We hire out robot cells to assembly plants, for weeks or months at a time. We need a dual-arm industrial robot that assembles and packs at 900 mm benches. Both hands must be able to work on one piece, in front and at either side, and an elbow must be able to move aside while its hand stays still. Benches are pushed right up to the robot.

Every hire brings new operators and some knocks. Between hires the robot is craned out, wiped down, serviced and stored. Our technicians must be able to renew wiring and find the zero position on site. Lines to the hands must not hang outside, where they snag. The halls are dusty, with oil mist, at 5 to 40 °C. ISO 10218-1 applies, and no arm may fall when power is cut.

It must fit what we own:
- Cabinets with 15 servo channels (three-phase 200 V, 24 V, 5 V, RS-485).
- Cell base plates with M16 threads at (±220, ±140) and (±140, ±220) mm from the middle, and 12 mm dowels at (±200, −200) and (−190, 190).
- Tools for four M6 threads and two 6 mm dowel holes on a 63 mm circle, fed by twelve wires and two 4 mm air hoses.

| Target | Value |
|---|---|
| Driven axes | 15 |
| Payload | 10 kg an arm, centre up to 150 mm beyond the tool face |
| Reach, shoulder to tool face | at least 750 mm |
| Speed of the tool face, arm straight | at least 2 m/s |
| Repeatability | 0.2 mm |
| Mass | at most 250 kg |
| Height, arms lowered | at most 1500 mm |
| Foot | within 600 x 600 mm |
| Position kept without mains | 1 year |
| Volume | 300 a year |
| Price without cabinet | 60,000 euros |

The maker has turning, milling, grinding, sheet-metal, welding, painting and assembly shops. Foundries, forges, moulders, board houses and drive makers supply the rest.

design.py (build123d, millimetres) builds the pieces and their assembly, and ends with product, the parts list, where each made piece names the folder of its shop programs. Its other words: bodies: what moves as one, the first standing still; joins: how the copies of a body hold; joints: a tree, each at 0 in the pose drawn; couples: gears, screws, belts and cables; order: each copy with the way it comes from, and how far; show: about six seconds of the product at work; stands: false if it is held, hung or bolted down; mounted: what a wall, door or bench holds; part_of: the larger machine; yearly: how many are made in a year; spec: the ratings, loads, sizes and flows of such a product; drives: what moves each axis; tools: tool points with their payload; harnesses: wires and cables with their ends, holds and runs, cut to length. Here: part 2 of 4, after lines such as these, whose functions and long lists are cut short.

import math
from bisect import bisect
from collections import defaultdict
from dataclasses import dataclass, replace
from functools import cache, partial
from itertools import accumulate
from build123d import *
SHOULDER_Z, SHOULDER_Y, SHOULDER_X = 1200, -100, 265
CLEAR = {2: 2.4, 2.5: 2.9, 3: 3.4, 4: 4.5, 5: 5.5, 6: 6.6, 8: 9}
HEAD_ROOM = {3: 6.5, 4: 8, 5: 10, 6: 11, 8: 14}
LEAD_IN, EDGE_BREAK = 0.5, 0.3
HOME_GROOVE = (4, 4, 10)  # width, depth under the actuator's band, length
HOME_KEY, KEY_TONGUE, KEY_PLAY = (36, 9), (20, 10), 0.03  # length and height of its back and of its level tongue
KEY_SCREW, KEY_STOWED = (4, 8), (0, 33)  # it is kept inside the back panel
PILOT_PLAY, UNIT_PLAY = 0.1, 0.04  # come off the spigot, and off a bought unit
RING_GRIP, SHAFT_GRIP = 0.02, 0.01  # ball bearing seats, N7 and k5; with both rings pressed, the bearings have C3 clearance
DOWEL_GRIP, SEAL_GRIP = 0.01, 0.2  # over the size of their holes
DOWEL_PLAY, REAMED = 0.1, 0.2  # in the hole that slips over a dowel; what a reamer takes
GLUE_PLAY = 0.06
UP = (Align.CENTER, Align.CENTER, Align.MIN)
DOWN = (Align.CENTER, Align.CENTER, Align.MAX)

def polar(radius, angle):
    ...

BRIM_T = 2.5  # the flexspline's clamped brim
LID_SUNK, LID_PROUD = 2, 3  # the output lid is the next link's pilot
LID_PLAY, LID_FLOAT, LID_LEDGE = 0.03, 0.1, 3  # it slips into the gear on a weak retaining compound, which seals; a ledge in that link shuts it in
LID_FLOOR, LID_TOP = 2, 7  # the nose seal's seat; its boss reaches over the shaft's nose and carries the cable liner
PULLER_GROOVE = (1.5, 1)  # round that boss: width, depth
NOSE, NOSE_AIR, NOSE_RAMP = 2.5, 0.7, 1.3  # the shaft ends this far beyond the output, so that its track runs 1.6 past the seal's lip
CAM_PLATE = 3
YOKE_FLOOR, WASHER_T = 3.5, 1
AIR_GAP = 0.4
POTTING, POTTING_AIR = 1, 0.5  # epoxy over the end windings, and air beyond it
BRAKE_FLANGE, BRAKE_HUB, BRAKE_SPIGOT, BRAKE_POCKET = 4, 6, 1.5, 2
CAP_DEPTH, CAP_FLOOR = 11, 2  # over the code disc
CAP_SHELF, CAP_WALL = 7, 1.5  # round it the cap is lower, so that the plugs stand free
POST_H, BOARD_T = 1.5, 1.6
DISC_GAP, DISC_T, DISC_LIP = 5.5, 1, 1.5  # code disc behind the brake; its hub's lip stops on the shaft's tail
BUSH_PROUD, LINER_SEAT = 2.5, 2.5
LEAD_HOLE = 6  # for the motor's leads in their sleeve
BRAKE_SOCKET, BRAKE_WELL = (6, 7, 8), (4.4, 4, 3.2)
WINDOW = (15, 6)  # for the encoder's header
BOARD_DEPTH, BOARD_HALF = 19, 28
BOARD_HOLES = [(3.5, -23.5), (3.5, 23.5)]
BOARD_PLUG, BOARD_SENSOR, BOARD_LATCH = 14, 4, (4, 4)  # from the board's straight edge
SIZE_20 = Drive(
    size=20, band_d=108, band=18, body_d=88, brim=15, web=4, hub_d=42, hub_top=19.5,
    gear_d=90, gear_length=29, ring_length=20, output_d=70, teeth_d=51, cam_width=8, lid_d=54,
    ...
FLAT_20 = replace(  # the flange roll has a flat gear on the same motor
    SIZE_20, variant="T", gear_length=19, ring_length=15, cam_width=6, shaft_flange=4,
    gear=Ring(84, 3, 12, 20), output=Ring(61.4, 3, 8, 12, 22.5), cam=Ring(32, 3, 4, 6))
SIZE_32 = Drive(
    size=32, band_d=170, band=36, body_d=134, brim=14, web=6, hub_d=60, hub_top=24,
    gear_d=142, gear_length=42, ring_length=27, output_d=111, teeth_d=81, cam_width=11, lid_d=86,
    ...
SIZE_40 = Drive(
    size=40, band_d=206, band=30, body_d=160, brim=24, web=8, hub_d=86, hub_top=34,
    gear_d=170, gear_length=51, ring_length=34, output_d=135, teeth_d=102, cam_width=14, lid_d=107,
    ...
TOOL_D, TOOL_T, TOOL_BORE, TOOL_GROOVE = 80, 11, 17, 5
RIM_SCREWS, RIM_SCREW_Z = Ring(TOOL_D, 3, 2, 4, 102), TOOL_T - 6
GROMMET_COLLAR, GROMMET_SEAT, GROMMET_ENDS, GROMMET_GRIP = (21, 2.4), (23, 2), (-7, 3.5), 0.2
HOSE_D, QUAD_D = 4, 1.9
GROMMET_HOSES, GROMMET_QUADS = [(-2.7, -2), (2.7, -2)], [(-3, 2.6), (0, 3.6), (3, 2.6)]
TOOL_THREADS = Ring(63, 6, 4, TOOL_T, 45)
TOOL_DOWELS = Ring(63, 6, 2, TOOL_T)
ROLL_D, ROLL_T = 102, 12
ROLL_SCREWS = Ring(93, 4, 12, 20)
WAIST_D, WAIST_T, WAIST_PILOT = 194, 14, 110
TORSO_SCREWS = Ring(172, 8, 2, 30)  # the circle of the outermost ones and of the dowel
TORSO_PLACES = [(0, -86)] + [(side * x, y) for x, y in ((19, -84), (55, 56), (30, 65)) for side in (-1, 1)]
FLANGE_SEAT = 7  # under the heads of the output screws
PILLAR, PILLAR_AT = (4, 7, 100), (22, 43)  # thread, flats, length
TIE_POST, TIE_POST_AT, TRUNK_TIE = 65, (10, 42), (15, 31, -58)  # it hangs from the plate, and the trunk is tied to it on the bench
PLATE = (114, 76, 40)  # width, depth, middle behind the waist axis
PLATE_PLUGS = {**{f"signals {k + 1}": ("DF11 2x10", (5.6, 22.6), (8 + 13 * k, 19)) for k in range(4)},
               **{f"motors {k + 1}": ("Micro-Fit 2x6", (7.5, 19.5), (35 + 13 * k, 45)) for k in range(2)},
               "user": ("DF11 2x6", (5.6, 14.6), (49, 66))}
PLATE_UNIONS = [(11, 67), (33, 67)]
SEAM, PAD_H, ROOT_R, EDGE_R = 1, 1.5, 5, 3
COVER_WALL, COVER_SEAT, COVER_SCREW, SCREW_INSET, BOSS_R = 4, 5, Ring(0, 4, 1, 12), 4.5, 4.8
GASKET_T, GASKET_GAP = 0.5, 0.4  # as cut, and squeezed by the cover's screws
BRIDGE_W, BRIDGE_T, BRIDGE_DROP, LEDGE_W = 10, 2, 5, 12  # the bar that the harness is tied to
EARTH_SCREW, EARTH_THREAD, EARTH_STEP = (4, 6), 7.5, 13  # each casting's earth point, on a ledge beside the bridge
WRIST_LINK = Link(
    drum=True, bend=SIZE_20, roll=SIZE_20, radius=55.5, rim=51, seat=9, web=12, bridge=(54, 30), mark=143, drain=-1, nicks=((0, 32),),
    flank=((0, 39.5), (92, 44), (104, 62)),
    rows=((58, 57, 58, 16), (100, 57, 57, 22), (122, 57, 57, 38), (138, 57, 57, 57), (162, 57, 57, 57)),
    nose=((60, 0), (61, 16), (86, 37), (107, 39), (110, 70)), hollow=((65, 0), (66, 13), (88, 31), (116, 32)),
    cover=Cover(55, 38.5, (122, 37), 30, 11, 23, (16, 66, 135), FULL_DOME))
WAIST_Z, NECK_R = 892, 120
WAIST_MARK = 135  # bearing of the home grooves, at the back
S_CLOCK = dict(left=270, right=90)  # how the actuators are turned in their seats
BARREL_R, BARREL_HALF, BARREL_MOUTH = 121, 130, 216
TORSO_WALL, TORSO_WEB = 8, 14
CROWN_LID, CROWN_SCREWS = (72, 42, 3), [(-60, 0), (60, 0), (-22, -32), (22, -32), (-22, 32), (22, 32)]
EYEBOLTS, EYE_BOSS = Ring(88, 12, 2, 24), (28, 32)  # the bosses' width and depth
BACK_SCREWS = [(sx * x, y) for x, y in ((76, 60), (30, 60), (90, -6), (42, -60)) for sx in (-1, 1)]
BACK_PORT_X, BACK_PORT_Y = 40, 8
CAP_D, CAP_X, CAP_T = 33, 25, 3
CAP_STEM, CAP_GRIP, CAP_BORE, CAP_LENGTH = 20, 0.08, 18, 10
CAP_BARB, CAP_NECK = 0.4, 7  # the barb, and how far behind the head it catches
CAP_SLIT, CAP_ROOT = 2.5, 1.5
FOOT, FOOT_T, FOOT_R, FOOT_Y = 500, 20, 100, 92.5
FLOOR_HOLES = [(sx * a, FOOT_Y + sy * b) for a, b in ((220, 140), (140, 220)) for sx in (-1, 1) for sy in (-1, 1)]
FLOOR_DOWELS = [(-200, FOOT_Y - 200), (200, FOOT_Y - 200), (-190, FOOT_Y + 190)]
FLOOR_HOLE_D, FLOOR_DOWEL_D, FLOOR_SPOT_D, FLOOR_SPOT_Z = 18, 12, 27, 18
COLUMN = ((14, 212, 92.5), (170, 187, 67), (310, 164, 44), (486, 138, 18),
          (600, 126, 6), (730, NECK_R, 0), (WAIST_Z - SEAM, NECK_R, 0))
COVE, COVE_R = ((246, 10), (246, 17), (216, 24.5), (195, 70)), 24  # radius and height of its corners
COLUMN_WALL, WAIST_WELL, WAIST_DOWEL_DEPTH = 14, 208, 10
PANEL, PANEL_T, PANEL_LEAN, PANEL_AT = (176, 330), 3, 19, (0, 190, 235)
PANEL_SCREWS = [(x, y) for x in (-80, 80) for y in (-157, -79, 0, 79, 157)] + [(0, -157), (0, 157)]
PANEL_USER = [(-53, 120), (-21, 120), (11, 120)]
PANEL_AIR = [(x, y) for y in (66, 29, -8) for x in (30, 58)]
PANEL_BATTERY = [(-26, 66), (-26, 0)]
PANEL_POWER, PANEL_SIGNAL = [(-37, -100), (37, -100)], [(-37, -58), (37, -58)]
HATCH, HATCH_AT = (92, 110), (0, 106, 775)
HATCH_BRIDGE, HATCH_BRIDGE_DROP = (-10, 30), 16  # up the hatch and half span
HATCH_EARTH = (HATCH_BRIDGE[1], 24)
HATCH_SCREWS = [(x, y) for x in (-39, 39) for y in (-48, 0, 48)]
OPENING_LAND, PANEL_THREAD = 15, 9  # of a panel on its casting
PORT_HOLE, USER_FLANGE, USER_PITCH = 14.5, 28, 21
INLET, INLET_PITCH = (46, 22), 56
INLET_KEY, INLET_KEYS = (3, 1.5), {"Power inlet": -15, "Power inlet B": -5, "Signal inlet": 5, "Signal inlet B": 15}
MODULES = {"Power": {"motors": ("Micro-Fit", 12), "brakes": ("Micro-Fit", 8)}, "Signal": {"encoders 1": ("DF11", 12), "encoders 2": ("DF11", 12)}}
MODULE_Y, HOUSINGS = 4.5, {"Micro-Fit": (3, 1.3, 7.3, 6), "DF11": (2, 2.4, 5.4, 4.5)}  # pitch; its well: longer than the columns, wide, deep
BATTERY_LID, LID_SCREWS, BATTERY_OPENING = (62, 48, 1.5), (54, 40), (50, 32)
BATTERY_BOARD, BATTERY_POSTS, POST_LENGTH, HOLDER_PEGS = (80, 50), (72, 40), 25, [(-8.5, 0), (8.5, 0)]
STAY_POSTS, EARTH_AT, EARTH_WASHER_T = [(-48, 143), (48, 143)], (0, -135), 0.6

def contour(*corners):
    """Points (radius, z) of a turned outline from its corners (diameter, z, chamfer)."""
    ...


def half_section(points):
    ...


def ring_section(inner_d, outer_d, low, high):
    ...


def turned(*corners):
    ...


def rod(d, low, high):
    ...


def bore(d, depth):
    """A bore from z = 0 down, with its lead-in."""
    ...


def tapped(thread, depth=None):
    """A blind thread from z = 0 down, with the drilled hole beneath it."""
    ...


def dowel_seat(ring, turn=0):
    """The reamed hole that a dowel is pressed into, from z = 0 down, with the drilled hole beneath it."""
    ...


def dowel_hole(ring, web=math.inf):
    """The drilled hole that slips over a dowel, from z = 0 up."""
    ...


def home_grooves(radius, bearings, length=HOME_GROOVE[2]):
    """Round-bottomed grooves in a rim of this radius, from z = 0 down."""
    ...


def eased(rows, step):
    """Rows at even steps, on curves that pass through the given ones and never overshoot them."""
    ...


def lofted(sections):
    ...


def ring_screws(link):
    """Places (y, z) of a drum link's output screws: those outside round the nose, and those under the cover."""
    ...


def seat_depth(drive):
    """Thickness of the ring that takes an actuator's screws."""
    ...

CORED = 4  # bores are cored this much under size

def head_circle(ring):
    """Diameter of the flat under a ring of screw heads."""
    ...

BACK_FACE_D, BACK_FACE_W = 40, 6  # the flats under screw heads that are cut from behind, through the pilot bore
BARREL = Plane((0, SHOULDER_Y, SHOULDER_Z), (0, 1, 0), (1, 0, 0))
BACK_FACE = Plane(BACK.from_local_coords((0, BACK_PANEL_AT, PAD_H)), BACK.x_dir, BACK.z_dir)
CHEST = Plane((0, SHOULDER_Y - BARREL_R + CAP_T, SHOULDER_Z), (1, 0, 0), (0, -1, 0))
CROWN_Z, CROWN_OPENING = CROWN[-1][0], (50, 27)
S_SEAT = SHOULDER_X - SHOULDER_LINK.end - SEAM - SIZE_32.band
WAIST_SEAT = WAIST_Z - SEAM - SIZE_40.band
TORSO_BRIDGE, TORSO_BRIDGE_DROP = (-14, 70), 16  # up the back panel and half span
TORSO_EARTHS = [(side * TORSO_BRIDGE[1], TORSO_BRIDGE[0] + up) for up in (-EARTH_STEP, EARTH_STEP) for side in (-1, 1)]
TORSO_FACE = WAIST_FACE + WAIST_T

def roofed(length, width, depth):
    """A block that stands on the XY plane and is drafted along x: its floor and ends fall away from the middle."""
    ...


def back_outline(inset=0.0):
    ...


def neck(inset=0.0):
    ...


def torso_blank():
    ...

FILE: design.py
@cache
def torso_room():
    ring = S_SEAT - seat_depth(SIZE_32)
    floor = TORSO_FACE + TORSO_WEB + CORED / 2
    with BuildPart() as room:
        add(neck(TORSO_WALL))
        split(bisect_by=Plane.XY.offset(floor), keep=Keep.TOP)
        with Locations(BARREL):
            Cylinder(BARREL_MOUTH / 2 + TORSO_WALL, 2 * BARREL_HALF, mode=Mode.SUBTRACT)
            add(turned((0, -ring), (2 * (BARREL_R - TORSO_WALL - 1), -ring, 4), (2 * (BARREL_R - TORSO_WALL - 1), ring, 4), (0, ring)))
            Cylinder((SIZE_32.body_d - CORED) / 2, 2 * BARREL_HALF)
        with BuildSketch(Plane(BARREL.origin, (1, 0, 0), (0, *polar(1, -55)))):
            RectangleRounded(2 * ring - 12, 150, 20)  # the way from the neck into the barrel
        extrude(amount=BARREL_R)
        with Locations([Plane(BARREL.origin, BARREL.x_dir, (side, 0, 0)) for side in (-1, 1)]):
            add(turned((0, S_SEAT + CORED / 2), (SIZE_32.band_d + 4, S_SEAT + CORED / 2), (SIZE_32.band_d + 10, S_SEAT - 4),
                       (BARREL_MOUTH - 2, S_SEAT - 4, 3), (BARREL_MOUTH, BARREL_HALF + 8), (0, BARREL_HALF + 8)))
        add(turned((0, WAIST_Z - 8), (WAIST_D + 2 - CORED, WAIST_Z - 8), (WAIST_D + 2 - CORED, TORSO_FACE - CORED / 2),
                   (WAIST_PILOT - CORED, TORSO_FACE - CORED / 2), (WAIST_PILOT - CORED, floor + 1), (0, floor + 1)))
        with BuildSketch(Plane((0, SHOULDER_Y, CROWN_Z + 8))):
            Ellipse(*CROWN_OPENING)
        extrude(amount=-50)
        for z, half_width in ((CROWN_Z - 46, 60), (CROWN_Z - 14, 45)):
            with BuildSketch(Plane((0, SHOULDER_Y, z))):
                Ellipse(ring - 5, half_width)
        loft()
        with BuildSketch(Plane((0, SHOULDER_Y, CROWN_Z - EYE_BOSS[1]))):
            with PolarLocations(EYEBOLTS.pcd / 2 + 20, EYEBOLTS.count):
                SlotCenterToCenter(40, EYE_BOSS[0])
        extrude(amount=EYE_BOSS[1] + 10, mode=Mode.SUBTRACT)
        extrude(BACK_FACE.offset(8) * back_outline(OPENING_LAND), -26)
        with BuildSketch(BACK_FACE.offset(CORED / 2 - TORSO_BRIDGE_DROP)):
            with Locations([(side * (TORSO_BRIDGE[1] + 16), TORSO_BRIDGE[0] + up) for side in (-1, 1) for up in (-EARTH_STEP, 0, EARTH_STEP)]):
                SlotCenterToCenter(32, 2 * BOSS_R)
        extrude(amount=-13, mode=Mode.SUBTRACT)
    return max(room.solids(), key=lambda solid: solid.volume)


def s_seats():
    return [Plane((side * S_SEAT, SHOULDER_Y, SHOULDER_Z), (0, side, 0), (side, 0, 0)) for side in (1, -1)]


def make_torso():
    with BuildPart() as part:
        add(torso_blank())
        add(torso_room(), mode=Mode.SUBTRACT)
        with Locations(s_seats()):
            add(rod(SIZE_32.band_d + 12, 0, 5), mode=Mode.SUBTRACT)
            add(bore(SIZE_32.body_d, seat_depth(SIZE_32) + 1), mode=Mode.SUBTRACT)
            with Locations(SIZE_32.mount.points):
                add(tapped(SIZE_32.mount.thread), mode=Mode.SUBTRACT)
        for seat, turn in zip(s_seats(), S_CLOCK.values()):
            add(seat * dowel_seat(SIZE_32.mount, turn), mode=Mode.SUBTRACT)
        add(Pos(0, 0, TORSO_FACE) * dowel_hole(TORSO_SCREWS), mode=Mode.SUBTRACT)
        with Locations(Plane((0, 0, TORSO_FACE), (1, 0, 0), (0, 0, -1))):
            add(rod(WAIST_D + 2, 0, TORSO_FACE - WAIST_Z), mode=Mode.SUBTRACT)
            add(bore(WAIST_PILOT, TORSO_WEB + CORED), mode=Mode.SUBTRACT)
            add(rod(head_circle(TORSO_SCREWS), -TORSO_WEB - BACK_FACE_W, -TORSO_WEB), mode=Mode.SUBTRACT)
        with Locations([(x, y, TORSO_FACE) for x, y in TORSO_PLACES]):
            Cylinder(CLEAR[TORSO_SCREWS.thread] / 2, TORSO_WEB, align=UP, mode=Mode.SUBTRACT)
        with Locations(Plane((0, 0, WAIST_Z + SEAM), (1, 0, 0), (0, 0, -1))):
            add(home_grooves(NECK_R, (-WAIST_MARK,)), mode=Mode.SUBTRACT)
        with Locations([(x, SHOULDER_Y + y, CROWN_Z) for x, y in CROWN_SCREWS] + [BACK_FACE * Pos(x, y) for x, y in BACK_SCREWS]):
            add(tapped(4, PANEL_THREAD), mode=Mode.SUBTRACT)
        with Locations([(x, SHOULDER_Y + y, CROWN_Z) for x, y in EYEBOLTS.points]):
            add(tapped(EYEBOLTS.thread, EYEBOLTS.length), mode=Mode.SUBTRACT)
        with BuildSketch(BACK_FACE.offset(-TORSO_BRIDGE_DROP)):
            with Locations([(0, TORSO_BRIDGE[0] + up) for up in (-EARTH_STEP, 0, EARTH_STEP)]):
                SlotCenterToCenter(2 * TORSO_BRIDGE[1], LEDGE_W)
        extrude(amount=TORSO_BRIDGE_DROP, mode=Mode.SUBTRACT)
        with Locations([BACK_FACE * Pos(side * TORSO_BRIDGE[1], TORSO_BRIDGE[0], -TORSO_BRIDGE_DROP) for side in (-1, 1)]):
            add(tapped(3), mode=Mode.SUBTRACT)
        with Locations([BACK_FACE * Pos(x, y, -TORSO_BRIDGE_DROP) for x, y in TORSO_EARTHS]):
            add(tapped(EARTH_SCREW[0], EARTH_THREAD), mode=Mode.SUBTRACT)
        with Locations([CHEST * Pos(side * CAP_X, 0) for side in (-1, 1)]):
            add(turned((0, 5), (CAP_D + 1, 5), (CAP_D + 1, 0), (CAP_STEM, 0), (CAP_STEM, -12), (0, -12)), mode=Mode.SUBTRACT)
    return part.part


def torso_cap_contour(necked=True):
    """A hollow stem, slit into four barbed fingers that spring out behind the torso's wall."""
    stem, barb = CAP_STEM + CAP_GRIP, CAP_STEM + 2 * CAP_BARB
    behind = [(barb, -CAP_NECK), (stem, -CAP_NECK), (stem, 0)] if necked else [(barb, 0)]
    return contour((0, 0.18 * CAP_BORE - CAP_ROOT), (CAP_BORE, -CAP_ROOT), (CAP_BORE, -CAP_LENGTH), (CAP_STEM - LEAD_IN, -CAP_LENGTH),
                   (barb, -CAP_NECK - 0.5), *behind, (CAP_D, 0), (CAP_D, CAP_T, 1), (0, CAP_T))


def make_torso_cap():
    with BuildPart() as part:
        revolve(half_section(torso_cap_contour()), Axis.Z)
        with Locations([Location((0, 0, -CAP_ROOT), angle) for angle in (0, 90)]):
            Box(CAP_D, CAP_SLIT, CAP_LENGTH, align=DOWN, mode=Mode.SUBTRACT)
    return part.part


def both_arms(places):
    return [(side * x, y) for x, y in places for side in (1, -1)]


def make_plug_plate():
    with BuildPart() as part:
        with BuildSketch():
            with Locations((0, PLATE[2])):
                RectangleRounded(*PLATE[:2], 6)
            for _, size, at in PLATE_PLUGS.values():
                with Locations(both_arms([at])):
                    RectangleRounded(*size, 0.5, mode=Mode.SUBTRACT)
            with Locations(both_arms(PLATE_UNIONS)):
                Circle(PORT_HOLE / 2, mode=Mode.SUBTRACT)
            with Locations(both_arms([PILLAR_AT, TIE_POST_AT])):
                Circle(CLEAR[PILLAR[0]] / 2, mode=Mode.SUBTRACT)
        extrude(amount=BRIDGE_T)
    return part.part


def make_crown_lid():
    with BuildPart() as part:
        with BuildSketch():
            Ellipse(*CROWN_LID[:2])
            with Locations(CROWN_SCREWS):
                Circle(CLEAR[4] / 2, mode=Mode.SUBTRACT)
        extrude(amount=CROWN_LID[2])
    return part.part


def make_back_panel():
    with BuildPart() as part:
        with BuildSketch():
            add(back_outline())
            with Locations(BACK_SCREWS + [KEY_STOWED]):
                Circle(CLEAR[4] / 2, mode=Mode.SUBTRACT)
            with Locations([(k * BACK_PORT_X, BACK_PORT_Y) for k in (-1, 0, 1)]):
                Circle(PORT_HOLE / 2, mode=Mode.SUBTRACT)
        extrude(amount=PANEL_T)
    return part.part


def make_home_key():
    """A level tongue at one end of its back, and the toe for the tool flange at the other."""
    (length, height), toe = HOME_KEY, (FLAT_20.band_d - TOOL_D) / 2
    with BuildPart() as part:
        with BuildSketch() as outline:
            Rectangle(length, height)
            with Locations((-length / 2, -height / 2)):
                Rectangle(*KEY_TONGUE, align=(Align.MIN, Align.MAX))
            with Locations((length / 2, height / 2)):
                Rectangle(TOOL_GROOVE, toe, align=(Align.MAX, Align.MIN))
            fillet(outline.vertices(), 1)
            Circle(KEY_SCREW[0] / 2, mode=Mode.SUBTRACT)
        extrude(amount=HOME_GROOVE[0] - KEY_PLAY)
    return part.part


# ---------------------------------------------------------------- Pedestal
PANEL_FACE = Plane(PANEL_AT, (-1, 0, 0), (0, *polar(1, PANEL_LEAN)))
HATCH_FACE = Plane(HATCH_AT, (-1, 0, 0), (0, 1, 0))
OPENINGS = ((PANEL_FACE, PANEL, PANEL_SCREWS), (HATCH_FACE, HATCH, HATCH_SCREWS))
FOOT_HOLE, DATUM_PAD = 300, (64, 5)


def column(inset, rows):
    return lofted([Plane((0, y, z), (0, 1, 0)) * Face(Wire.make_circle(r - inset)) for z, r, y in eased(rows, 30)])


@cache
def pedestal_blank():
    fall = FOOT / 2 * math.tan(math.radians(1))
    with BuildPart() as foot:
        with BuildSketch(Plane((0, FOOT_Y, 0))) as plan:
            Polygon((-20, -FOOT / 2), (FOOT / 2, fall - FOOT / 2), (FOOT / 2, FOOT / 2 - fall), (-20, FOOT / 2), align=None)
            fillet(plan.vertices().group_by(Axis.X)[-1], FOOT_R)
        extrude(amount=2 * FOOT_T)
        split(bisect_by=Plane((FOOT / 2, 0, FOOT_T - 1)).rotated((0, 1, 0)), keep=Keep.BOTTOM)
        fillet([e for e in foot.faces().sort_by(Axis.Z)[-1].edges() if e.center().X > 0], 3)
        split(bisect_by=Plane.YZ, keep=Keep.TOP)
        mirror(about=Plane.YZ)
        with BuildSketch(Plane.YZ.offset(1 - FOOT / 2)):
            with Locations((FOOT_Y, 8)):
                RectangleRounded(DATUM_PAD[0], 14, 3)
        extrude(amount=-DATUM_PAD[1] - 1, taper=5)
    with BuildPart() as blank:
        add(column(0, COLUMN))
        with Locations((0, FOOT_Y, 0)):
            add(cove())
        for face, size, _ in OPENINGS:
            with Locations(face.offset(-PAD_H)):
                add(roofed(size[1] + 26, 320, 90), mode=Mode.SUBTRACT)
            with BuildSketch(face):
                RectangleRounded(size[0] + 2, size[1] + 2, 8)
            extrude(amount=-PAD_H - 5)
        add(foot.part)
    return blank.part


def cove():
    """The blend between column and foot."""
    with BuildPart() as part:
        with BuildSketch(Plane.XZ) as side:
            Polygon((0, 10), *COVE, (0, COVE[-1][1]), align=None)
            fillet(side.vertices().sort_by_distance(COVE[2])[0], COVE_R)
        revolve(axis=Axis.Z)
    return part.part.rotate(Axis.Z, 80)


@cache
def pedestal_room():
    ring = WAIST_SEAT - seat_depth(SIZE_40)
    with BuildPart() as room:
        add(column(COLUMN_WALL, [(FOOT_T + 2, *COLUMN[0][1:]), *COLUMN[1:-1], (ring, *COLUMN[-1][1:])]))
        for face, size, _ in OPENINGS:
            with Locations(face.offset(-COLUMN_WALL - 2)):
                Box(400, size[1] + 30 + 2 * COLUMN_WALL, 100, align=UP, mode=Mode.SUBTRACT)
            with BuildSketch(face.offset(8)):
                RectangleRounded(size[0] - 2 * OPENING_LAND, size[1] - 2 * OPENING_LAND, 8)
            extrude(amount=-COLUMN_WALL - 12)
        with BuildSketch(HATCH_FACE.offset(CORED / 2 - HATCH_BRIDGE_DROP)):
            with Locations([(side * (HATCH_BRIDGE[1] + 3), HATCH_BRIDGE[0]) for side in (-1, 1)] + [(HATCH_EARTH[0] + 3, HATCH_EARTH[1])]):
                SlotCenterToCenter(6, 2 * BOSS_R)
        extrude(amount=-12.5, mode=Mode.SUBTRACT)
        with Locations((0, FOOT_Y, 0)):
            add(rod(FOOT_HOLE, -12, FOOT_T + 4))
        add(turned((0, ring - 4), (SIZE_40.body_d - CORED, ring - 4), (SIZE_40.body_d - CORED, WAIST_SEAT + CORED / 2),
                   (WAIST_WELL - CORED, WAIST_SEAT + CORED / 2), (WAIST_WELL - CORED, WAIST_Z + 8), (0, WAIST_Z + 8)))
    return max(room.solids(), key=lambda solid: solid.volume)


def make_pedestal():
    with BuildPart() as part:
        add(pedestal_blank())
        add(pedestal_room(), mode=Mode.SUBTRACT)
        with Locations((0, 0, WAIST_SEAT)):
            add(rod(WAIST_WELL, 0, SIZE_40.band + 1), mode=Mode.SUBTRACT)
            add(bore(SIZE_40.body_d, seat_depth(SIZE_40) + 1), mode=Mode.SUBTRACT)
            with Locations(SIZE_40.mount.points):
                add(tapped(SIZE_40.mount.thread), mode=Mode.SUBTRACT)
            with Locations(SIZE_40.mount.dowel()):
                add(turned((0, 0), (SIZE_40.mount.thread, 0), (SIZE_40.mount.thread, 1.4 - WAIST_DOWEL_DEPTH), (0, -WAIST_DOWEL_DEPTH)), mode=Mode.SUBTRACT)
        with Locations([face * Pos(x, y) for face, _, screws in OPENINGS for x, y in screws]):
            add(tapped(4, PANEL_THREAD), mode=Mode.SUBTRACT)
        with BuildSketch(HATCH_FACE.offset(-HATCH_BRIDGE_DROP)):
            with Locations((0, HATCH_BRIDGE[0])):
                SlotCenterToCenter(2 * HATCH_BRIDGE[1], LEDGE_W)
            with Locations((HATCH_EARTH[0] / 2, HATCH_EARTH[1])):
                SlotCenterToCenter(HATCH_EARTH[0], LEDGE_W)
        extrude(amount=HATCH_BRIDGE_DROP, mode=Mode.SUBTRACT)
        with Locations([HATCH_FACE * Pos(side * HATCH_BRIDGE[1], HATCH_BRIDGE[0], -HATCH_BRIDGE_DROP) for side in (-1, 1)]):
            add(tapped(3), mode=Mode.SUBTRACT)
        add(HATCH_FACE * Pos(*HATCH_EARTH, -HATCH_BRIDGE_DROP) * tapped(EARTH_SCREW[0], EARTH_THREAD), mode=Mode.SUBTRACT)
        add(Pos(0, 0, WAIST_Z - SEAM) * home_grooves(NECK_R, (WAIST_MARK,)), mode=Mode.SUBTRACT)
        with Locations(FLOOR_HOLES):
            add(turned((0, -1), (FLOOR_HOLE_D, -1), (FLOOR_HOLE_D, FLOOR_SPOT_Z), (FLOOR_SPOT_D, FLOOR_SPOT_Z),
                       (FLOOR_SPOT_D, FLOOR_SPOT_Z + BACK_FACE_W), (0, FLOOR_SPOT_Z + BACK_FACE_W)), mode=Mode.SUBTRACT)
        with Locations(FLOOR_DOWELS):
            Hole(FLOOR_DOWEL_D / 2, FOOT_T + 5)
    return part.part


def user_screws():
    return [(x + sx * USER_PITCH / 2, y + sy * USER_PITCH / 2) for x, y in PANEL_USER for sx in (-1, 1) for sy in (-1, 1)]


def inlet_screws():
    return [(x + side * INLET_PITCH / 2, y) for x, y in PANEL_POWER + PANEL_SIGNAL for side in (-1, 1)]


def corners(size, places=((0, 0),)):
    return [(x + sx * size[0] / 2, y + sy * size[1] / 2) for x, y in places for sx in (-1, 1) for sy in (-1, 1)]


def panel_threads():
    return user_screws() + inlet_screws() + corners(LID_SCREWS, PANEL_BATTERY)


def make_base_panel():
    with BuildPart() as part:
        with BuildSketch():
            RectangleRounded(*PANEL, 7)
            with Locations(PANEL_SCREWS):
                Circle(CLEAR[4] / 2, mode=Mode.SUBTRACT)
            with Locations(PANEL_USER + PANEL_AIR):
                Circle(PORT_HOLE / 2, mode=Mode.SUBTRACT)
            with Locations(PANEL_POWER + PANEL_SIGNAL):
                RectangleRounded(INLET[0] + 0.6, INLET[1] + 0.6, 2, mode=Mode.SUBTRACT)
            with Locations(PANEL_BATTERY):
                RectangleRounded(*BATTERY_OPENING, 5, mode=Mode.SUBTRACT)
            with Locations(corners(BATTERY_POSTS, PANEL_BATTERY) + STAY_POSTS):
                Circle(CLEAR[3] / 2, mode=Mode.SUBTRACT)
            with Locations(panel_threads()):
                Circle(3 / 2, mode=Mode.SUBTRACT)
            with Locations(EARTH_AT):
                Circle(5 / 2, mode=Mode.SUBTRACT)
        extrude(amount=PANEL_T)
    return part.part


def make_panel_gasket(outside, inside, screws, thread):
    """A flat ring on the land round a panel's or lid's opening."""
    with BuildPart() as part:
        extrude(outside, GASKET_T, (0, 0, 1))
        extrude(inside, GASKET_T, (0, 0, 1), mode=Mode.SUBTRACT)
        with Locations(screws):
            Hole(CLEAR[thread] / 2)
    return part.part


def make_battery_lid():
    with BuildPart() as part:
        with BuildSketch():
            RectangleRounded(*BATTERY_LID[:2], 3)
            with Locations(corners(LID_SCREWS)):
                Circle(CLEAR[3] / 2, mode=Mode.SUBTRACT)
        extrude(amount=BATTERY_LID[2])
    return part.part


def make_hatch():
    with BuildPart() as part:
        with BuildSketch():
            RectangleRounded(*HATCH, 7)
            with Locations(HATCH_SCREWS):
                Circle(CLEAR[4] / 2, mode=Mode.SUBTRACT)
        extrude(amount=PANEL_T)
    return part.part


# ---------------------------------------------------------------- Actuator pieces that are made
O_CORD, O_GROOVE = 1.5, (2, 1.15)  # under the flexspline's brim: cord, groove width and depth
STATOR_STEP, HUB_WALL, SET_SCREW = 3, 4, (3, 5)
SEAL_SHOULDER = 2.5
TRACK_RELIEF, LIP_RAMP = 0.1, 2  # the seal's track lies under the bearing seats; the ramp that opens its lip
FLAT = (0.5, 5)  # on the shaft's tail, for the set screw: depth, length
LABYRINTH_PLAY, LABYRINTH_LENGTH, LABYRINTH_GROOVE = 0.4, 6, (1.3, 1)  # the disc hub in the brake's bore; groove width and depth
BUSH_GRIP, BUSH_PLAY, MOUTH = 0.08, 0.2, 1.2


def o_ring_d(d):
    return d.gear.pcd - d.gear.thread - 5


def frame_outside(d):
    body = d.body_d - PILOT_PLAY
    return ((body, d.frame_back, 1), (body, 0), (d.band_d, 0, LEAD_IN), (d.band_d, d.band, LEAD_IN))


def frame_hub(d):
    seat, width, throat = d.bearing[0] - RING_GRIP, d.bearing[1], d.seal[0] - SEAL_SHOULDER
    return ((seat, d.hub_top, LEAD_IN), (seat, d.hub_top - width), (d.seal[0], d.hub_top - width, LEAD_IN), (d.seal[0], d.seal_seat),
            (throat, d.seal_seat), (throat, d.hub_back + width), (seat, d.hub_back + width), (seat, d.hub_back, LEAD_IN))

def make_frame(d):
    room = HEAD_ROOM[d.mount.thread]
    with BuildPart() as part:
        revolve(half_section(contour(
            *frame_outside(d), (d.gear_d, d.band, EDGE_BREAK), (d.gear_d, d.brim), (d.hub_d, d.brim), (d.hub_d, d.hub_top), *frame_hub(d),
            (d.hub_d, d.hub_back), (d.hub_d, d.web_back), (d.stator_d - STATOR_STEP, d.web_back),
            (d.stator_d - STATOR_STEP, d.stack_top), (d.stator_d, d.stack_top), (d.stator_d, d.frame_back, EDGE_BREAK))), Axis.Z)
        revolve(ring_section(o_ring_d(d) - O_GROOVE[0], o_ring_d(d) + O_GROOVE[0], d.brim - O_GROOVE[1], d.brim), Axis.Z, mode=Mode.SUBTRACT)
        with BuildSketch(Plane.XY.offset(d.mount_seat)):
            with PolarLocations(d.mount.pcd / 2 + room / 2, d.mount.count, d.mount.first):
                SlotCenterToCenter(room, room)
        extrude(amount=d.band, mode=Mode.SUBTRACT)
        with Locations(d.mount.points):
            Cylinder(CLEAR[d.mount.thread] / 2, d.band, align=UP, mode=Mode.SUBTRACT)
        with Locations([(x, y, d.brim) for x, y in d.gear.points]):
            add(tapped(d.gear.thread, gear_thread(d)), mode=Mode.SUBTRACT)
        with Locations([Location((x, y, d.frame_back), (180, 0, 0)) for x, y in d.cap.points + d.brake_screws.points]):
            add(tapped(d.cap.thread), mode=Mode.SUBTRACT)
        add(dowel_hole(d.mount), mode=Mode.SUBTRACT)
        with Locations((0, 0, d.band)):
            add(home_grooves(d.band_d / 2, (d.mark, d.mark + 180), d.band), mode=Mode.SUBTRACT)
    return part.part


def gear_thread(d):
    return d.gear.length - d.ring_length + 1.5


def seal_track(d):
    return d.hub_back + d.bearing[1], d.hub_top - d.bearing[1]


def shaft_outside(d, relief=TRACK_RELIEF):
    """Corners from the tail to the nose; only the two bearing seats are a press in their rings."""
    seat, flange, (low, high) = d.shaft_d + SHAFT_GRIP, d.flange_d, seal_track(d)
    under, ramp = d.cam_back - d.shaft_flange, d.hub_back - WASHER_T
    track = ((seat, low), (seat - relief, low), (seat - relief, high), (seat, high)) if relief else ()
    return ((d.tail_d, d.shaft_back, LEAD_IN), (d.tail_d, ramp), (seat, ramp + LIP_RAMP), *track, (seat, d.hub_top), (seat + 3.5, d.hub_top),
            (seat + 3.5, under), (flange, under, EDGE_BREAK), (flange, d.cam_back, EDGE_BREAK), (seat, d.cam_back),
            (seat, d.shaft_nose - NOSE_RAMP), (d.shaft_d - 1.5, d.shaft_nose))


def circlip_z(d):
    return d.brake_top - BRAKE_HUB


def key_plane(d):
    return Plane((d.tail_d / 2 - d.key[2], 0, d.key_z), (0, 0, 1), (1, 0, 0))


def flat_plane(d):
    return Plane((d.tail_d / 2 - FLAT[0], 0, d.brake_back - 2.5), (0, 0, 1), (1, 0, 0))


def make_shaft(d):
    _, groove_d, groove, _ = d.circlip
    with BuildPart() as part:
        revolve(half_section(contour(*shaft_outside(d), (d.shaft_bore, d.shaft_nose, EDGE_BREAK), (d.shaft_bore, d.shaft_back, EDGE_BREAK))), Axis.Z)
        revolve(ring_section(groove_d, d.shaft_d, circlip_z(d) - groove, circlip_z(d)), Axis.Z, mode=Mode.SUBTRACT)
        with BuildSketch(key_plane(d)):
            SlotOverall(d.key[1], d.key[0])
        with BuildSketch(flat_plane(d)):
            Rectangle(FLAT[1], d.tail_d)
        extrude(amount=d.key[0], mode=Mode.SUBTRACT)
        with Locations([(x, y, d.cam_back) for x, y in d.cam.points]):
            Cylinder(d.cam.thread / 2, d.shaft_flange, align=DOWN, mode=Mode.SUBTRACT)
    return part.part


SLIP, CLOSE_SLIP = 0.04, 0.02  # a hub's play on the shaft; that of the code disc and its hub


def yoke_contour(d):
    seat, hub, floor = d.yoke_d - GLUE_PLAY, d.shaft_d + 2 * HUB_WALL, d.stack_back + YOKE_FLOOR
    return contour((hub, d.brake_top, EDGE_BREAK), (hub, d.stack_back - 1.5), (seat + 3, d.stack_back - 1.5, EDGE_BREAK), (seat + 3, d.stack_back),
                   (seat, d.stack_back), (seat, d.stack_top, LEAD_IN), (d.hub_d + 2, d.stack_top, EDGE_BREAK), (d.hub_d + 2, floor),
                   (d.tail_d + SLIP, floor, EDGE_BREAK), (d.tail_d + SLIP, d.brake_top, EDGE_BREAK))


def keyway_top(d):
    return d.tail_d / 2 + d.key[0] - d.key[2] + 0.2


def keyway(d):
    with BuildPart() as slot:
        Box(keyway_top(d), d.key[0], 200, align=(Align.MIN, Align.CENTER, Align.CENTER))
    return slot.part


def make_yoke(d):
    with BuildPart() as part:
        revolve(half_section(yoke_contour(d)), Axis.Z)
        add(keyway(d), mode=Mode.SUBTRACT)
    return part.part


def disc_hub_d(d):
    return d.brake_bore - LABYRINTH_PLAY


def disc_hub_contour(d):
    hub, flange, low, high = disc_hub_d(d), d.disc_d - 6, d.shaft_back - DISC_LIP, d.brake_back + LABYRINTH_LENGTH
    return contour((flange, low, EDGE_BREAK), (flange, d.shaft_back), (hub, d.shaft_back), (hub, high, EDGE_BREAK), (d.tail_d + CLOSE_SLIP, high, LEAD_IN),
                   (d.tail_d + CLOSE_SLIP, d.shaft_back), (d.shaft_bore + 0.5, d.shaft_back), (d.shaft_bore + 0.5, low, EDGE_BREAK))


def labyrinth_grooves(d):
    """Rear flanks of the two grooves that catch the brake's dust before it reaches the code ring."""
    return d.brake_back + 1, d.brake_back + 3.5


def make_disc_hub(d):
    width, depth = LABYRINTH_GROOVE
    with BuildPart() as part:
        revolve(half_section(disc_hub_contour(d)), Axis.Z)
        for z in labyrinth_grooves(d):
            revolve(ring_section(disc_hub_d(d) - 2 * depth, d.brake_bore, z, z + width), Axis.Z, mode=Mode.SUBTRACT)
        with Locations(flat_plane(d)):
            Cylinder(SET_SCREW[0] / 2, d.brake_bore / 2, align=UP, mode=Mode.SUBTRACT)
    return part.part


def bush_d(d):
    return d.liner[0] + 4


def rear_cap_contour(d):
    outside, room, floor = d.body_d - 0.4, d.disc_d + 2, d.back + CAP_FLOOR
    return contour((room + 2 * CAP_WALL, d.back, 1), (room + 2 * CAP_WALL, d.shelf), (outside, d.shelf, EDGE_BREAK), (outside, d.cap_seat, EDGE_BREAK),
                   (d.stator_d, d.cap_seat, EDGE_BREAK), (d.stator_d, d.shelf + CAP_WALL), (room, d.shelf + CAP_WALL), (room, floor),
                   (bush_d(d) + 2.5, floor), (bush_d(d) + 2.5, floor - 0.8), (bush_d(d), floor - 0.8), (bush_d(d), d.back))


def cap_windows(d):
    """Middle and size of the windows for the brake's socket and the encoder's header."""
    return (d.brake_plug, [size + 0.4 for size in BRAKE_SOCKET[:2]]), ((0, d.board_y + BOARD_PLUG), WINDOW)


WINDOW_R = 1.5


def make_rear_cap(d):  # a bead of silicone closes its windows and the hole round the leads; it is listed as no piece
    with BuildPart() as part:
        revolve(half_section(rear_cap_contour(d)), Axis.Z)
        with BuildSketch(Plane.XY.offset(d.shelf)):
            for middle, size in cap_windows(d):
                with Locations(middle):
                    RectangleRounded(*size, WINDOW_R)
            with Locations((d.lead_x, 0)):
                Circle(LEAD_HOLE / 2)
        extrude(amount=CAP_WALL, mode=Mode.SUBTRACT)
        with Locations(d.cap.points):
            Hole(CLEAR[d.cap.thread] / 2, 100)
    return part.part


def liner_ends(d):
    return d.back + CAP_FLOOR - LINER_SEAT, d.shaft_nose + NOSE_AIR + LINER_SEAT


def make_liner(d):
    """A steel tube that is bonded into the output lid and runs in the rear cap's bush."""
    with BuildPart() as part:
        revolve(ring_section(d.cable_bore, d.liner[0], *liner_ends(d)), Axis.Z)
    return part.part


def liner_bush_contour(d):
    seat, floor, mouth, stop = bush_d(d) + BUSH_GRIP, d.back + CAP_FLOOR, d.back - BUSH_PROUD, liner_ends(d)[0] - 0.5
    return contour((seat, mouth, 0.8), (seat, floor - 0.8), (bush_d(d) + 2, floor - 0.8), (bush_d(d) + 2, floor + 0.2),
                   (d.liner[0] + BUSH_PLAY, floor + 0.2, LEAD_IN), (d.liner[0] + BUSH_PLAY, stop), (d.cable_bore, stop), (d.cable_bore, mouth, MOUTH))


def make_liner_bush(d):
    with BuildPart() as part:
        revolve(half_section(liner_bush_contour(d)), Axis.Z)
    return part.part


def output_lid_contour(d):
    low, high, floor, top = (d.face + rise for rise in (-LID_SUNK, LID_PROUD, LID_FLOOR, LID_TOP))
    seat, stop, roof = d.liner[0] + 2 * GLUE_PLAY, liner_ends(d)[1], d.shaft_nose + NOSE_AIR
    spigot, pilot = d.lid_d - LID_PLAY, d.lid_d - PILOT_PLAY
    return contour((spigot, low, EDGE_BREAK), (spigot, d.face - 0.2), (pilot, d.face), (pilot, high, LEAD_IN), (d.boss_d, high), (d.boss_d, top, LEAD_IN),
                   (d.cable_bore, top, MOUTH), (d.cable_bore, stop), (seat, stop), (seat, roof, EDGE_BREAK),
                   (d.shaft_d + 2, roof), (d.shaft_d + 2, floor), (d.seal[0], floor), (d.seal[0], low, LEAD_IN))


def puller_z(d):
    return d.face + LID_PROUD + 0.5


def make_output_lid(d):
    width, depth = PULLER_GROOVE
    with BuildPart() as part:
        revolve(half_section(output_lid_contour(d)), Axis.Z)
        revolve(ring_section(d.boss_d - 2 * depth, d.lid_d, puller_z(d), puller_z(d) + width), Axis.Z, mode=Mode.SUBTRACT)
    return part.part


def tool_flange_contour():
    d, over, (seat_d, seat) = FLAT_20, LID_PROUD + LID_FLOAT, GROMMET_SEAT
    return contour((TOOL_D - 3, 0), (TOOL_D, 1.5), (TOOL_D, TOOL_T, LEAD_IN), (TOOL_BORE, TOOL_T, LEAD_IN), (TOOL_BORE, LID_TOP + seat, EDGE_BREAK),
                   (seat_d, LID_TOP + seat), (seat_d, LID_TOP + 0.3), (d.boss_d + 1, LID_TOP + 0.3), (d.boss_d + 1, over), (d.lid_d, over), (d.lid_d, 0, LEAD_IN))


def roll_flange_contour():
    d, over = SIZE_20, LID_PROUD + LID_FLOAT
    return contour((ROLL_D, 0, LEAD_IN), (ROLL_D, ROLL_T, LEAD_IN), (d.lid_d - PILOT_PLAY, ROLL_T), (d.lid_d - PILOT_PLAY, ROLL_T + LID_PROUD, LEAD_IN),
                   (d.boss_d + 1, ROLL_T + LID_PROUD, 2), (d.boss_d + 1, over), (d.lid_d, over), (d.lid_d, 0, LEAD_IN))


def rim_seats():
    return [Plane((x, y, RIM_SCREW_Z), (0, 0, 1), (x, y, 0)) for x, y in RIM_SCREWS.points]


def make_tool_flange():
    screws = FLAT_20.output
    with BuildPart() as part:
        revolve(half_section(tool_flange_contour()), Axis.Z)
        with Locations((0, 0, TOOL_T)):
            with Locations(screws.points):
                CounterBoreHole(CLEAR[screws.thread] / 2, HEAD_ROOM[screws.thread] / 2, TOOL_T - FLANGE_SEAT)
            with Locations(TOOL_THREADS.points + TOOL_DOWELS.points):
                Hole(TOOL_THREADS.thread / 2)
            with Locations(screws.dowel()):
                Hole((screws.thread + DOWEL_PLAY) / 2)
            add(home_grooves(TOOL_D / 2, (-90, 90), TOOL_GROOVE), mode=Mode.SUBTRACT)
        with Locations(rim_seats()):
            add(tapped(RIM_SCREWS.thread, RIM_SCREWS.length + 1), mode=Mode.SUBTRACT)
    return part.part


def make_grommet():
    """z = 0 is the underside of its collar. Its holes are moulded smaller than the hoses and quads."""
    (collar, thick), (low, high), body = GROMMET_COLLAR, GROMMET_ENDS, TOOL_BORE + GROMMET_GRIP
    with BuildPart() as part:
        revolve(half_section(contour((0, low), (body, low, LEAD_IN), (body, 0), (collar, 0), (collar, thick), (body, thick), (body, high, LEAD_IN), (0, high))), Axis.Z)
        for size, places in ((HOSE_D, GROMMET_HOSES), (QUAD_D, GROMMET_QUADS)):
            with Locations(places):
                Hole((size - GROMMET_GRIP) / 2)
    return part.part


def waist_flange_contour():
    d, over, pilot = SIZE_40, LID_PROUD + LID_FLOAT, WAIST_PILOT - PILOT_PLAY
    return contour((WAIST_D, 0, LEAD_IN), (WAIST_D, WAIST_T, LEAD_IN), (pilot, WAIST_T), (pilot, WAIST_T + LID_PROUD, LEAD_IN),
                   (d.boss_d + 2, WAIST_T + LID_PROUD, 2), (d.boss_d + 2, over), (d.lid_d, over), (d.lid_d, 0, LEAD_IN))


def make_waist_flange():
    screws = SIZE_40.output
    with BuildPart() as part:
        revolve(half_section(waist_flange_contour()), Axis.Z)
        with Locations((0, 0, WAIST_T)):
            with Locations(screws.points):
                CounterBoreHole(CLEAR[screws.thread] / 2, HEAD_ROOM[screws.thread] / 2, WAIST_T - FLANGE_SEAT)
            with Locations(TORSO_PLACES):
                Hole(TORSO_SCREWS.thread / 2)
            with Locations(screws.dowel()):
                Hole((screws.thread + DOWEL_PLAY) / 2)
            add(dowel_seat(TORSO_SCREWS), mode=Mode.SUBTRACT)
        with Locations([(x, y, WAIST_T + LID_PROUD) for x, y in both_arms([PILLAR_AT])]):
            Hole(PILLAR[0] / 2)
    return part.part


def roll_threads():
    """The roll flange is tapped where the wrist link has its screws."""
    return [(z, y) for y, z in sum(ring_screws(WRIST_LINK), [])]


def make_roll_flange():
    screws = SIZE_20.output
    with BuildPart() as part:
        revolve(half_section(roll_flange_contour()), Axis.Z)
        with Locations((0, 0, ROLL_T)):
            with Locations(screws.points):
                CounterBoreHole(CLEAR[screws.thread] / 2, HEAD_ROOM[screws.thread] / 2, ROLL_T - FLANGE_SEAT)
            with Locations(roll_threads()):
                Hole(ROLL_SCREWS.thread / 2)
            with Locations(screws.dowel()):
                Hole((screws.thread + DOWEL_PLAY) / 2)
            add(dowel_seat(ROLL_SCREWS), mode=Mode.SUBTRACT)
    return part.part


def encoder_outline():
    side = [(0, BOARD_HALF), (6, BOARD_HALF), (14, 19), (BOARD_DEPTH, 7)]
    return [(x, -y) for x, y in side] + side[::-1]


def make_encoder_board():
    with BuildPart() as part:
        with BuildSketch():
            Polygon(encoder_outline(), align=None)
            with Locations(BOARD_HOLES):
                Circle(2.2 / 2, mode=Mode.SUBTRACT)
        extrude(amount=BOARD_T)
    return part.part


def make_battery_board():
    with BuildPart() as part:
        with BuildSketch():
            Rectangle(*BATTERY_BOARD)
            with Locations(corners(BATTERY_POSTS) + HOLDER_PEGS):
                Circle(3.2 / 2, mode=Mode.SUBTRACT)
        extrude(amount=BOARD_T)
    return part.part


# ---------------------------------------------------------------- Actuator pieces that are bought
OUTPUT_SEAL = (7, 3)  # wider than the output, and high
LIP_SQUEEZE = 0.12  # of a seal's section


def race(d, play=0.0):
    """The square section in which the crossed rollers run."""
    middle, z, half = d.output_d + 0.5, d.brim + d.ring_length / 2, 0.19 * d.ring_length - play
    return half_section(contour((middle - 2 * half, z), (middle, z - half), (middle + 2 * half, z), (middle, z + half)))


def make_flexspline(d):
    inner, skin, floor = o_ring_d(d) - 5, 0.6, d.brim + 1
    with BuildPart() as part:
        revolve(half_section(contour(
            (inner, d.brim), (d.gear_d - UNIT_PLAY, d.brim, EDGE_BREAK), (d.gear_d - UNIT_PLAY, d.brim + BRIM_T), (inner, d.brim + BRIM_T),
            (inner, floor + skin), (d.teeth_d, floor + skin), (d.teeth_d, d.cam_top), (d.teeth_d - 2 * skin, d.cam_top),
            (d.teeth_d - 2 * skin, floor), (inner, floor))), Axis.Z)
        with Locations(d.gear.points):
            Hole(CLEAR[d.gear.thread] / 2, 100)
    return part.part


def make_bearing_ring(d):
    top, outside = d.brim + d.ring_length, d.gear_d - UNIT_PLAY
    with BuildPart() as part:
        revolve(half_section(contour(
            (d.output_d + 1, d.brim + BRIM_T), (outside, d.brim + BRIM_T), (outside, top, 0.2), (d.output_d + OUTPUT_SEAL[0], top),
            (d.output_d + OUTPUT_SEAL[0], top - OUTPUT_SEAL[1]), (d.output_d + 1, top - OUTPUT_SEAL[1]))), Axis.Z)
        revolve(race(d), Axis.Z, mode=Mode.SUBTRACT)
        with Locations(d.gear.points):
            Hole(CLEAR[d.gear.thread] / 2, 100)
    return part.part


def make_rollers(d):
    with BuildPart() as part:
        revolve(race(d, 0.04), Axis.Z)
    return part.part


def output_thread(d):
    return 2 * d.output.thread + 1.5


def make_circular_spline(d):
    low = d.brim + BRIM_T + 1
    with BuildPart() as part:
        revolve(half_section(contour(
            (d.teeth_d + 5, low), (d.output_d, low), (d.output_d, d.face, LEAD_IN), (d.lid_d, d.face, EDGE_BREAK), (d.lid_d, d.face - LID_SUNK),
            (d.teeth_d + 0.3, d.face - LID_SUNK), (d.teeth_d + 0.3, d.cam_back - 1), (d.teeth_d + 5, d.cam_back - 3))), Axis.Z)
        revolve(race(d), Axis.Z, mode=Mode.SUBTRACT)
        with Locations([(x, y, d.face) for x, y in d.output.points]):
            Hole(d.output.thread / 2, output_thread(d))
        add(dowel_seat(d.output).moved(Pos(0, 0, d.face)), mode=Mode.SUBTRACT)  # ordered with the gear
    return part.part


def make_wave_generator(d):
    outside, well, balls = d.teeth_d - 1.3, d.cam.pcd + 7, d.teeth_d - 1.3 - 0.14 * d.size
    with BuildPart() as part:
        revolve(half_section(contour(
            (d.shaft_d + SLIP, d.cam_back, EDGE_BREAK), (outside, d.cam_back, EDGE_BREAK), (outside, d.cam_top), (balls, d.cam_top), (balls, d.cam_top - 1),
            (balls - 0.25 * d.size, d.cam_top - 1), (balls - 0.25 * d.size, d.cam_top), (well, d.cam_top), (well, d.cam_back + CAM_PLATE),
            (d.shaft_d + SLIP, d.cam_back + CAM_PLATE))), Axis.Z)
        with Locations(d.cam.points):
            Hole(CLEAR[d.cam.thread] / 2, 100)
    return part.part


def make_lip_seal(shaft_d, outside, width):
    skin, lip = (outside - shaft_d) / 3.5, shaft_d - LIP_SQUEEZE * (outside - shaft_d)
    return turned((shaft_d + skin, 0), (outside + SEAL_GRIP, 0, EDGE_BREAK), (outside + SEAL_GRIP, width), (outside - skin, width),
                  (outside - skin, width / 3), (shaft_d + 1.6 * skin, width / 3), (shaft_d + skin, 0.9 * width), (lip, 0.8 * width), (lip, 0.6 * width))


def make_o_ring(d):
    with BuildPart() as part:
        with BuildSketch(Plane.XZ):
            with Locations((o_ring_d(d) / 2, d.brim - O_GROOVE[1] + O_CORD / 2)):
                Circle(O_CORD / 2)
        revolve(axis=Axis.Z)
    return part.part


def make_outer_ring(d):
    outside, width = d.bearing
    inner, lip = d.shaft_d + 3.9, outside - 4
    return turned((inner, 0.4), (lip, 0.4), (lip, 0), (outside, 0, EDGE_BREAK), (outside, width, EDGE_BREAK), (lip, width), (lip, width - 0.4), (inner, width - 0.4))


def make_inner_ring(d):
    return turned((d.shaft_d, 0, EDGE_BREAK), (d.shaft_d + 3.8, 0), (d.shaft_d + 3.8, d.bearing[1]), (d.shaft_d, d.bearing[1], EDGE_BREAK))


def make_washer(inner, outer, thickness):
    return turned((inner, 0), (outer, 0), (outer, thickness), (inner, thickness))


ROTOR_POLES, STATOR_COILS = 20, 18  # narrow poles, so that the thin yoke round the hollow shaft carries their flux
CODE_POLES = ROTOR_POLES // 2  # one pole pair of the code ring spans two of the rotor's


def make_stator(d):
    """The stack, and the epoxy in which its coils are potted."""
    gap_d, potted = d.rotor_d + 2 * AIR_GAP, d.winding + POTTING
    with BuildPart() as part:
        revolve(ring_section(gap_d + 0.5, d.stator_d - STATOR_STEP - 2 * POTTING_AIR, d.stack_back - potted, d.stack_top + potted), Axis.Z)
        revolve(ring_section(gap_d, d.stator_d - GLUE_PLAY, d.stack_back, d.stack_top), Axis.Z)
    return part.part


def make_magnets(d):
    with BuildPart() as part:
        revolve(ring_section(d.yoke_d, d.rotor_d, d.stack_back, d.stack_top), Axis.Z)
        with PolarLocations(d.rotor_d / 2, ROTOR_POLES):
            Box(2, 1, 100, mode=Mode.SUBTRACT)  # between the poles
    return part.part


BRAKE_PLATE, BRAKE_LINING, BRAKE_ARMATURE, BRAKE_GAP = 1.5, 2, 2.5, 0.1


def lining_d(d):
    return -2 * d.lead_x - LEAD_HOLE - 4


def make_brake(d):
    """Side plate, armature and field core with the coil's socket. The core's close bore screens the encoder from the lining."""
    inside, body = d.brake_bore + 4, d.stator_d - UNIT_PLAY
    plate = d.brake_top - BRAKE_PLATE
    armature = plate - BRAKE_LINING - 2 * BRAKE_GAP
    core = armature - BRAKE_ARMATURE
    with BuildPart() as part:
        revolve(half_section(contour(
            (d.brake_bore, d.brake_back, EDGE_BREAK), (body, d.brake_back, EDGE_BREAK), (body, d.cap_seat), (d.body_d - 0.4, d.cap_seat),
            (d.body_d - 0.4, d.frame_back), (body, d.frame_back), (body, core - 0.3, EDGE_BREAK), (body - 2, core - 0.3), (body - 2, core), (body - 1, core),
            (body - 1, d.brake_top), (inside, d.brake_top), (inside, plate), (lining_d(d) + 1, plate), (lining_d(d) + 1, armature), (inside, armature),
            (inside, core - 0.6), (d.brake_bore, core - 0.6))), Axis.Z)
        with Locations((d.lead_x, 0)):
            Hole(LEAD_HOLE / 2, 100)
        with Locations(d.cap.points + d.brake_screws.points):
            Hole(CLEAR[d.cap.thread] / 2, 100)
        with BuildSketch(Plane.XY.offset(d.cap_seat)):
            with PolarLocations(d.cap.pcd / 2 + 3, d.brake_screws.count, d.brake_screws.first):
                SlotCenterToCenter(6, 6)
        extrude(amount=BRAKE_POCKET, mode=Mode.SUBTRACT)
        with Locations([(x, y, d.brake_back - POST_H) for x, y in d.posts]):
            Cylinder(2.25, POST_H, align=UP)
            Cylinder(2 / 2, 6, align=UP, mode=Mode.SUBTRACT)
        with BuildSketch(Plane((*d.brake_plug, d.brake_back))):
            RectangleRounded(*BRAKE_SOCKET[:2], WINDOW_R)
        extrude(amount=-BRAKE_SOCKET[2])
        with Locations((*d.brake_plug, d.brake_back - BRAKE_SOCKET[2])):
            Box(*BRAKE_WELL, align=UP, mode=Mode.SUBTRACT)
    return part.part


def brake_square(d, z, play=0.0):
    """The square with turned corners by which the hub drives the brake's disc."""
    with BuildSketch(Plane.XY.offset(z)) as sketch:
        Circle((d.brake_bore + 3 + play) / 2)
        Rectangle(d.brake_bore - 2 + play, d.brake_bore - 2 + play, mode=Mode.INTERSECT)
    return sketch.sketch


def make_brake_hub(d):
    with BuildPart() as part:
        extrude(brake_square(d, circlip_z(d)), BRAKE_HUB)
        Hole((d.tail_d + SLIP) / 2, 100)
        chamfer(part.edges().group_by(Axis.Z)[0] + part.edges().group_by(Axis.Z)[-1], EDGE_BREAK)
        add(keyway(d), mode=Mode.SUBTRACT)
    return part.part


def make_brake_disc(d):
    """It slides along its hub, so that the rotor's end play takes nothing from its running gap."""
    top = d.brake_top - BRAKE_PLATE - BRAKE_GAP
    with BuildPart() as part:
        add(rod(lining_d(d), top - BRAKE_LINING, top))
        extrude(brake_square(d, top, PILOT_PLAY), -BRAKE_LINING, mode=Mode.SUBTRACT)
    return part.part


def make_code_disc(d):
    with BuildPart() as part:
        revolve(ring_section(disc_hub_d(d) + CLOSE_SLIP, d.disc_d, d.shaft_back, d.shaft_back + DISC_T), Axis.Z)
    return part.part


def make_key(width, length):
    with BuildPart() as part:
        with BuildSketch():
            SlotOverall(length, width)
        extrude(amount=width)
    return part.part


def make_circlip(d):
    thickness, groove_d, _, lug = d.circlip
    with BuildPart() as part:
        with BuildSketch():
            with Locations((-0.8, 0)):
                Circle(groove_d / 2 + 3.4)
            with Locations([(math.sqrt((groove_d + lug) ** 2 / 4 - y ** 2), y) for y in (-4, 4)]):
                Circle(lug / 2 + 0.1)
                Circle(1, mode=Mode.SUBTRACT)
            Circle(groove_d / 2, mode=Mode.SUBTRACT)
            with Locations((groove_d / 2, 0)):
                Rectangle(16, 2.4, mode=Mode.SUBTRACT)
        extrude(amount=-thickness)
    return part.part


# ---------------------------------------------------------------- Standard parts and panel fittings
CAP_HEAD = {2: (3.8, 1.5), 3: (5.5, 2.5), 4: (7, 3), 5: (8.5, 4), 6: (10, 5), 8: (13, 6), 16: (24, 14)}  # ISO 4762: head, key
BUTTON_HEAD = {3: (5.7, 1.65, 2), 4: (7.6, 2.2, 2.5), 5: (9.5, 2.75, 3)}  # ISO 7380: head, height, key


def hexagon(flats, z):
    with BuildSketch(Plane.XY.offset(z)) as sketch:
        RegularPolygon(flats / 2, 6, major_radius=False)
    return sketch.sketch


def make_cap_screw(thread, length):
    head, key = CAP_HEAD[thread]
    with BuildPart() as part:
        add(turned((0, -length), (thread, -length), (thread, 0), (head, 0), (head, thread, thread / 10), (0, thread)))
        extrude(hexagon(key, thread), -0.55 * thread, mode=Mode.SUBTRACT)
    return part.part


def make_washer_screw(thread, length, washer):
    """A cap screw with a captive washer, whose underside is z = 0."""
    across, thick = washer
    with BuildPart() as part:
        add(rod(across, 0, thick))
        with Locations((0, 0, thick)):
            add(make_cap_screw(thread, length))
    return part.part


def make_button_screw(thread, length):
    head, height, key = BUTTON_HEAD[thread]
    with BuildPart() as part:
        add(turned((0, -length), (thread, -length), (thread, 0), (head, 0), (head, 0.15 * height), (0.8 * head, 0.65 * height),
                   (1.3 * key, height), (0, height)))
        extrude(hexagon(key, height), -0.65 * height, mode=Mode.SUBTRACT)
    return part.part


def make_set_screw(thread, length):
    with BuildPart() as part:
        add(turned((0, -length), (thread, -length, 0.12 * thread), (thread, 0), (0, 0)))
        extrude(hexagon(thread / 2, 0), -thread / 2, mode=Mode.SUBTRACT)
    return part.part


def make_dowel(d, length):
    return turned((0, 0), (d, 0, d / 10), (d, length, d / 10), (0, length))


def make_post(thread, flats, length):
    with BuildPart() as part:
        extrude(hexagon(flats, 0), -length)
        with Locations((0, 0, 0), (0, 0, -length)):
            Cylinder(thread / 2, 2 * POST_THREAD, mode=Mode.SUBTRACT)
    return part.part


def make_pillar(thread, flats, length, stud):
    with BuildPart() as part:
        extrude(hexagon(flats, 0), length)
        add(rod(thread, -stud, 0))
        add(rod(thread, length - stud - 2, length), mode=Mode.SUBTRACT)
    return part.part


POST_THREAD = 8
PORT_THREAD, PORT_FLATS, PORT_HEIGHT, PORT_TAIL = 14, 21, 15, 18
NUT_FLATS, UNION_HEIGHT = 17, 9
PIPE_THREAD = 16.7  # Rc 3/8
USER_TAIL, INLET_TAIL, INLET_PIN = 12, 16, (0.6, 0.6, 5)


def make_air_port():
    with BuildPart() as part:
        extrude(hexagon(PORT_FLATS, 0), PORT_HEIGHT)
        add(turned((0, -PORT_TAIL), (10, -PORT_TAIL), (10, -11), (PORT_THREAD, -11), (PORT_THREAD, 0), (0, 0)))
        add(turned((0, -PORT_TAIL), (HOSE_D, -PORT_TAIL), (HOSE_D, 3), (PIPE_THREAD, 3), (PIPE_THREAD, PORT_HEIGHT), (0, PORT_HEIGHT)), mode=Mode.SUBTRACT)
    return part.part


def make_hose_union():
    with BuildPart() as part:
        extrude(hexagon(NUT_FLATS, 0), 4)
        add(rod(PORT_THREAD, -11, 0))
        add(rod(10, -PORT_TAIL, UNION_HEIGHT))
        Hole(HOSE_D / 2)
    return part.part


def make_air_plug():
    with BuildPart() as part:
        add(turned((0, -10), (PIPE_THREAD, -10, 1), (PIPE_THREAD, 0, 0.5), (0, 0)))
        extrude(hexagon(8, 0), -5, mode=Mode.SUBTRACT)
    return part.part


def make_nut(thread, flats, height):
    with BuildPart() as part:
        extrude(hexagon(flats, 0), height)
        Hole(thread / 2)
    return part.part


def make_user_socket(flanged):
    with BuildPart() as part:
        add(turned((0, -USER_TAIL), (PORT_THREAD, -USER_TAIL), (PORT_THREAD, 0), (17, 0), (17, 13, 0.5), (13, 13), (13, 5), (0, 5)))
        if flanged:
            with BuildSketch():
                RectangleRounded(USER_FLANGE, USER_FLANGE, 3)
                with Locations(corners((USER_PITCH, USER_PITCH))):
                    Circle(CLEAR[3] / 2, mode=Mode.SUBTRACT)
            extrude(amount=2)
        else:
            extrude(hexagon(PORT_FLATS, 0), 3)
    return part.part


def inlet_modules(name):
    """Use, housing, columns and y of an inlet's modules."""
    return [(use, *module, side * MODULE_Y) for side, (use, module) in zip((-1, 1), MODULES[name.split()[0]].items())]


def make_inlet(name):
    with BuildPart() as part:
        with BuildSketch():
            RectangleRounded(INLET[0] + 3, INLET[1] + 5, 2)
            SlotCenterToCenter(INLET_PITCH, 9)
            with GridLocations(INLET_PITCH, 0, 2, 1):
                Circle(CLEAR[3] / 2, mode=Mode.SUBTRACT)
        extrude(amount=2)
        with BuildSketch(Plane.XY.offset(-INLET_TAIL)):
            RectangleRounded(*INLET, 2)
        extrude(amount=INLET_TAIL + 14)
        with BuildSketch(Plane.XY.offset(4)):
            RectangleRounded(INLET[0] - 3, INLET[1] - 3, 1)
            with Locations((INLET_KEYS[name], (INLET[1] - 3) / 2)):
                Rectangle(*INLET_KEY, align=(Align.CENTER, Align.MAX), mode=Mode.SUBTRACT)
        extrude(amount=10, mode=Mode.SUBTRACT)
        for _, housing, columns, y in inlet_modules(name):
            pitch, ends, width, depth = HOUSINGS[housing]
            with Locations((0, y, -INLET_TAIL)):
                Box(columns * pitch + ends, width, depth, align=UP, mode=Mode.SUBTRACT)
            with Locations((0, y, 4)), GridLocations(pitch, pitch, columns, 2):
                Box(*INLET_PIN, align=UP)
    return part.part


# ---------------------------------------------------------------- Parts list
PALE, BLUE = "#dde5d6 paint", "#4048c8 paint"
PIECES, SHAPES = {}, {}


def made(name, shape, material, finish):
    PIECES[name] = {"folder": name.lower().replace(" ", "_"), "material": material, "finish": finish}
    SHAPES[name] = shape


def bought(name, shape, sold_as, material=None, finish=None, grams=None, **more):
    entry = {"bought": sold_as, "material": material, "finish": finish, "grams": grams, **more}
    PIECES[name] = {key: value for key, value in entry.items() if value}
    SHAPES[name] = shape
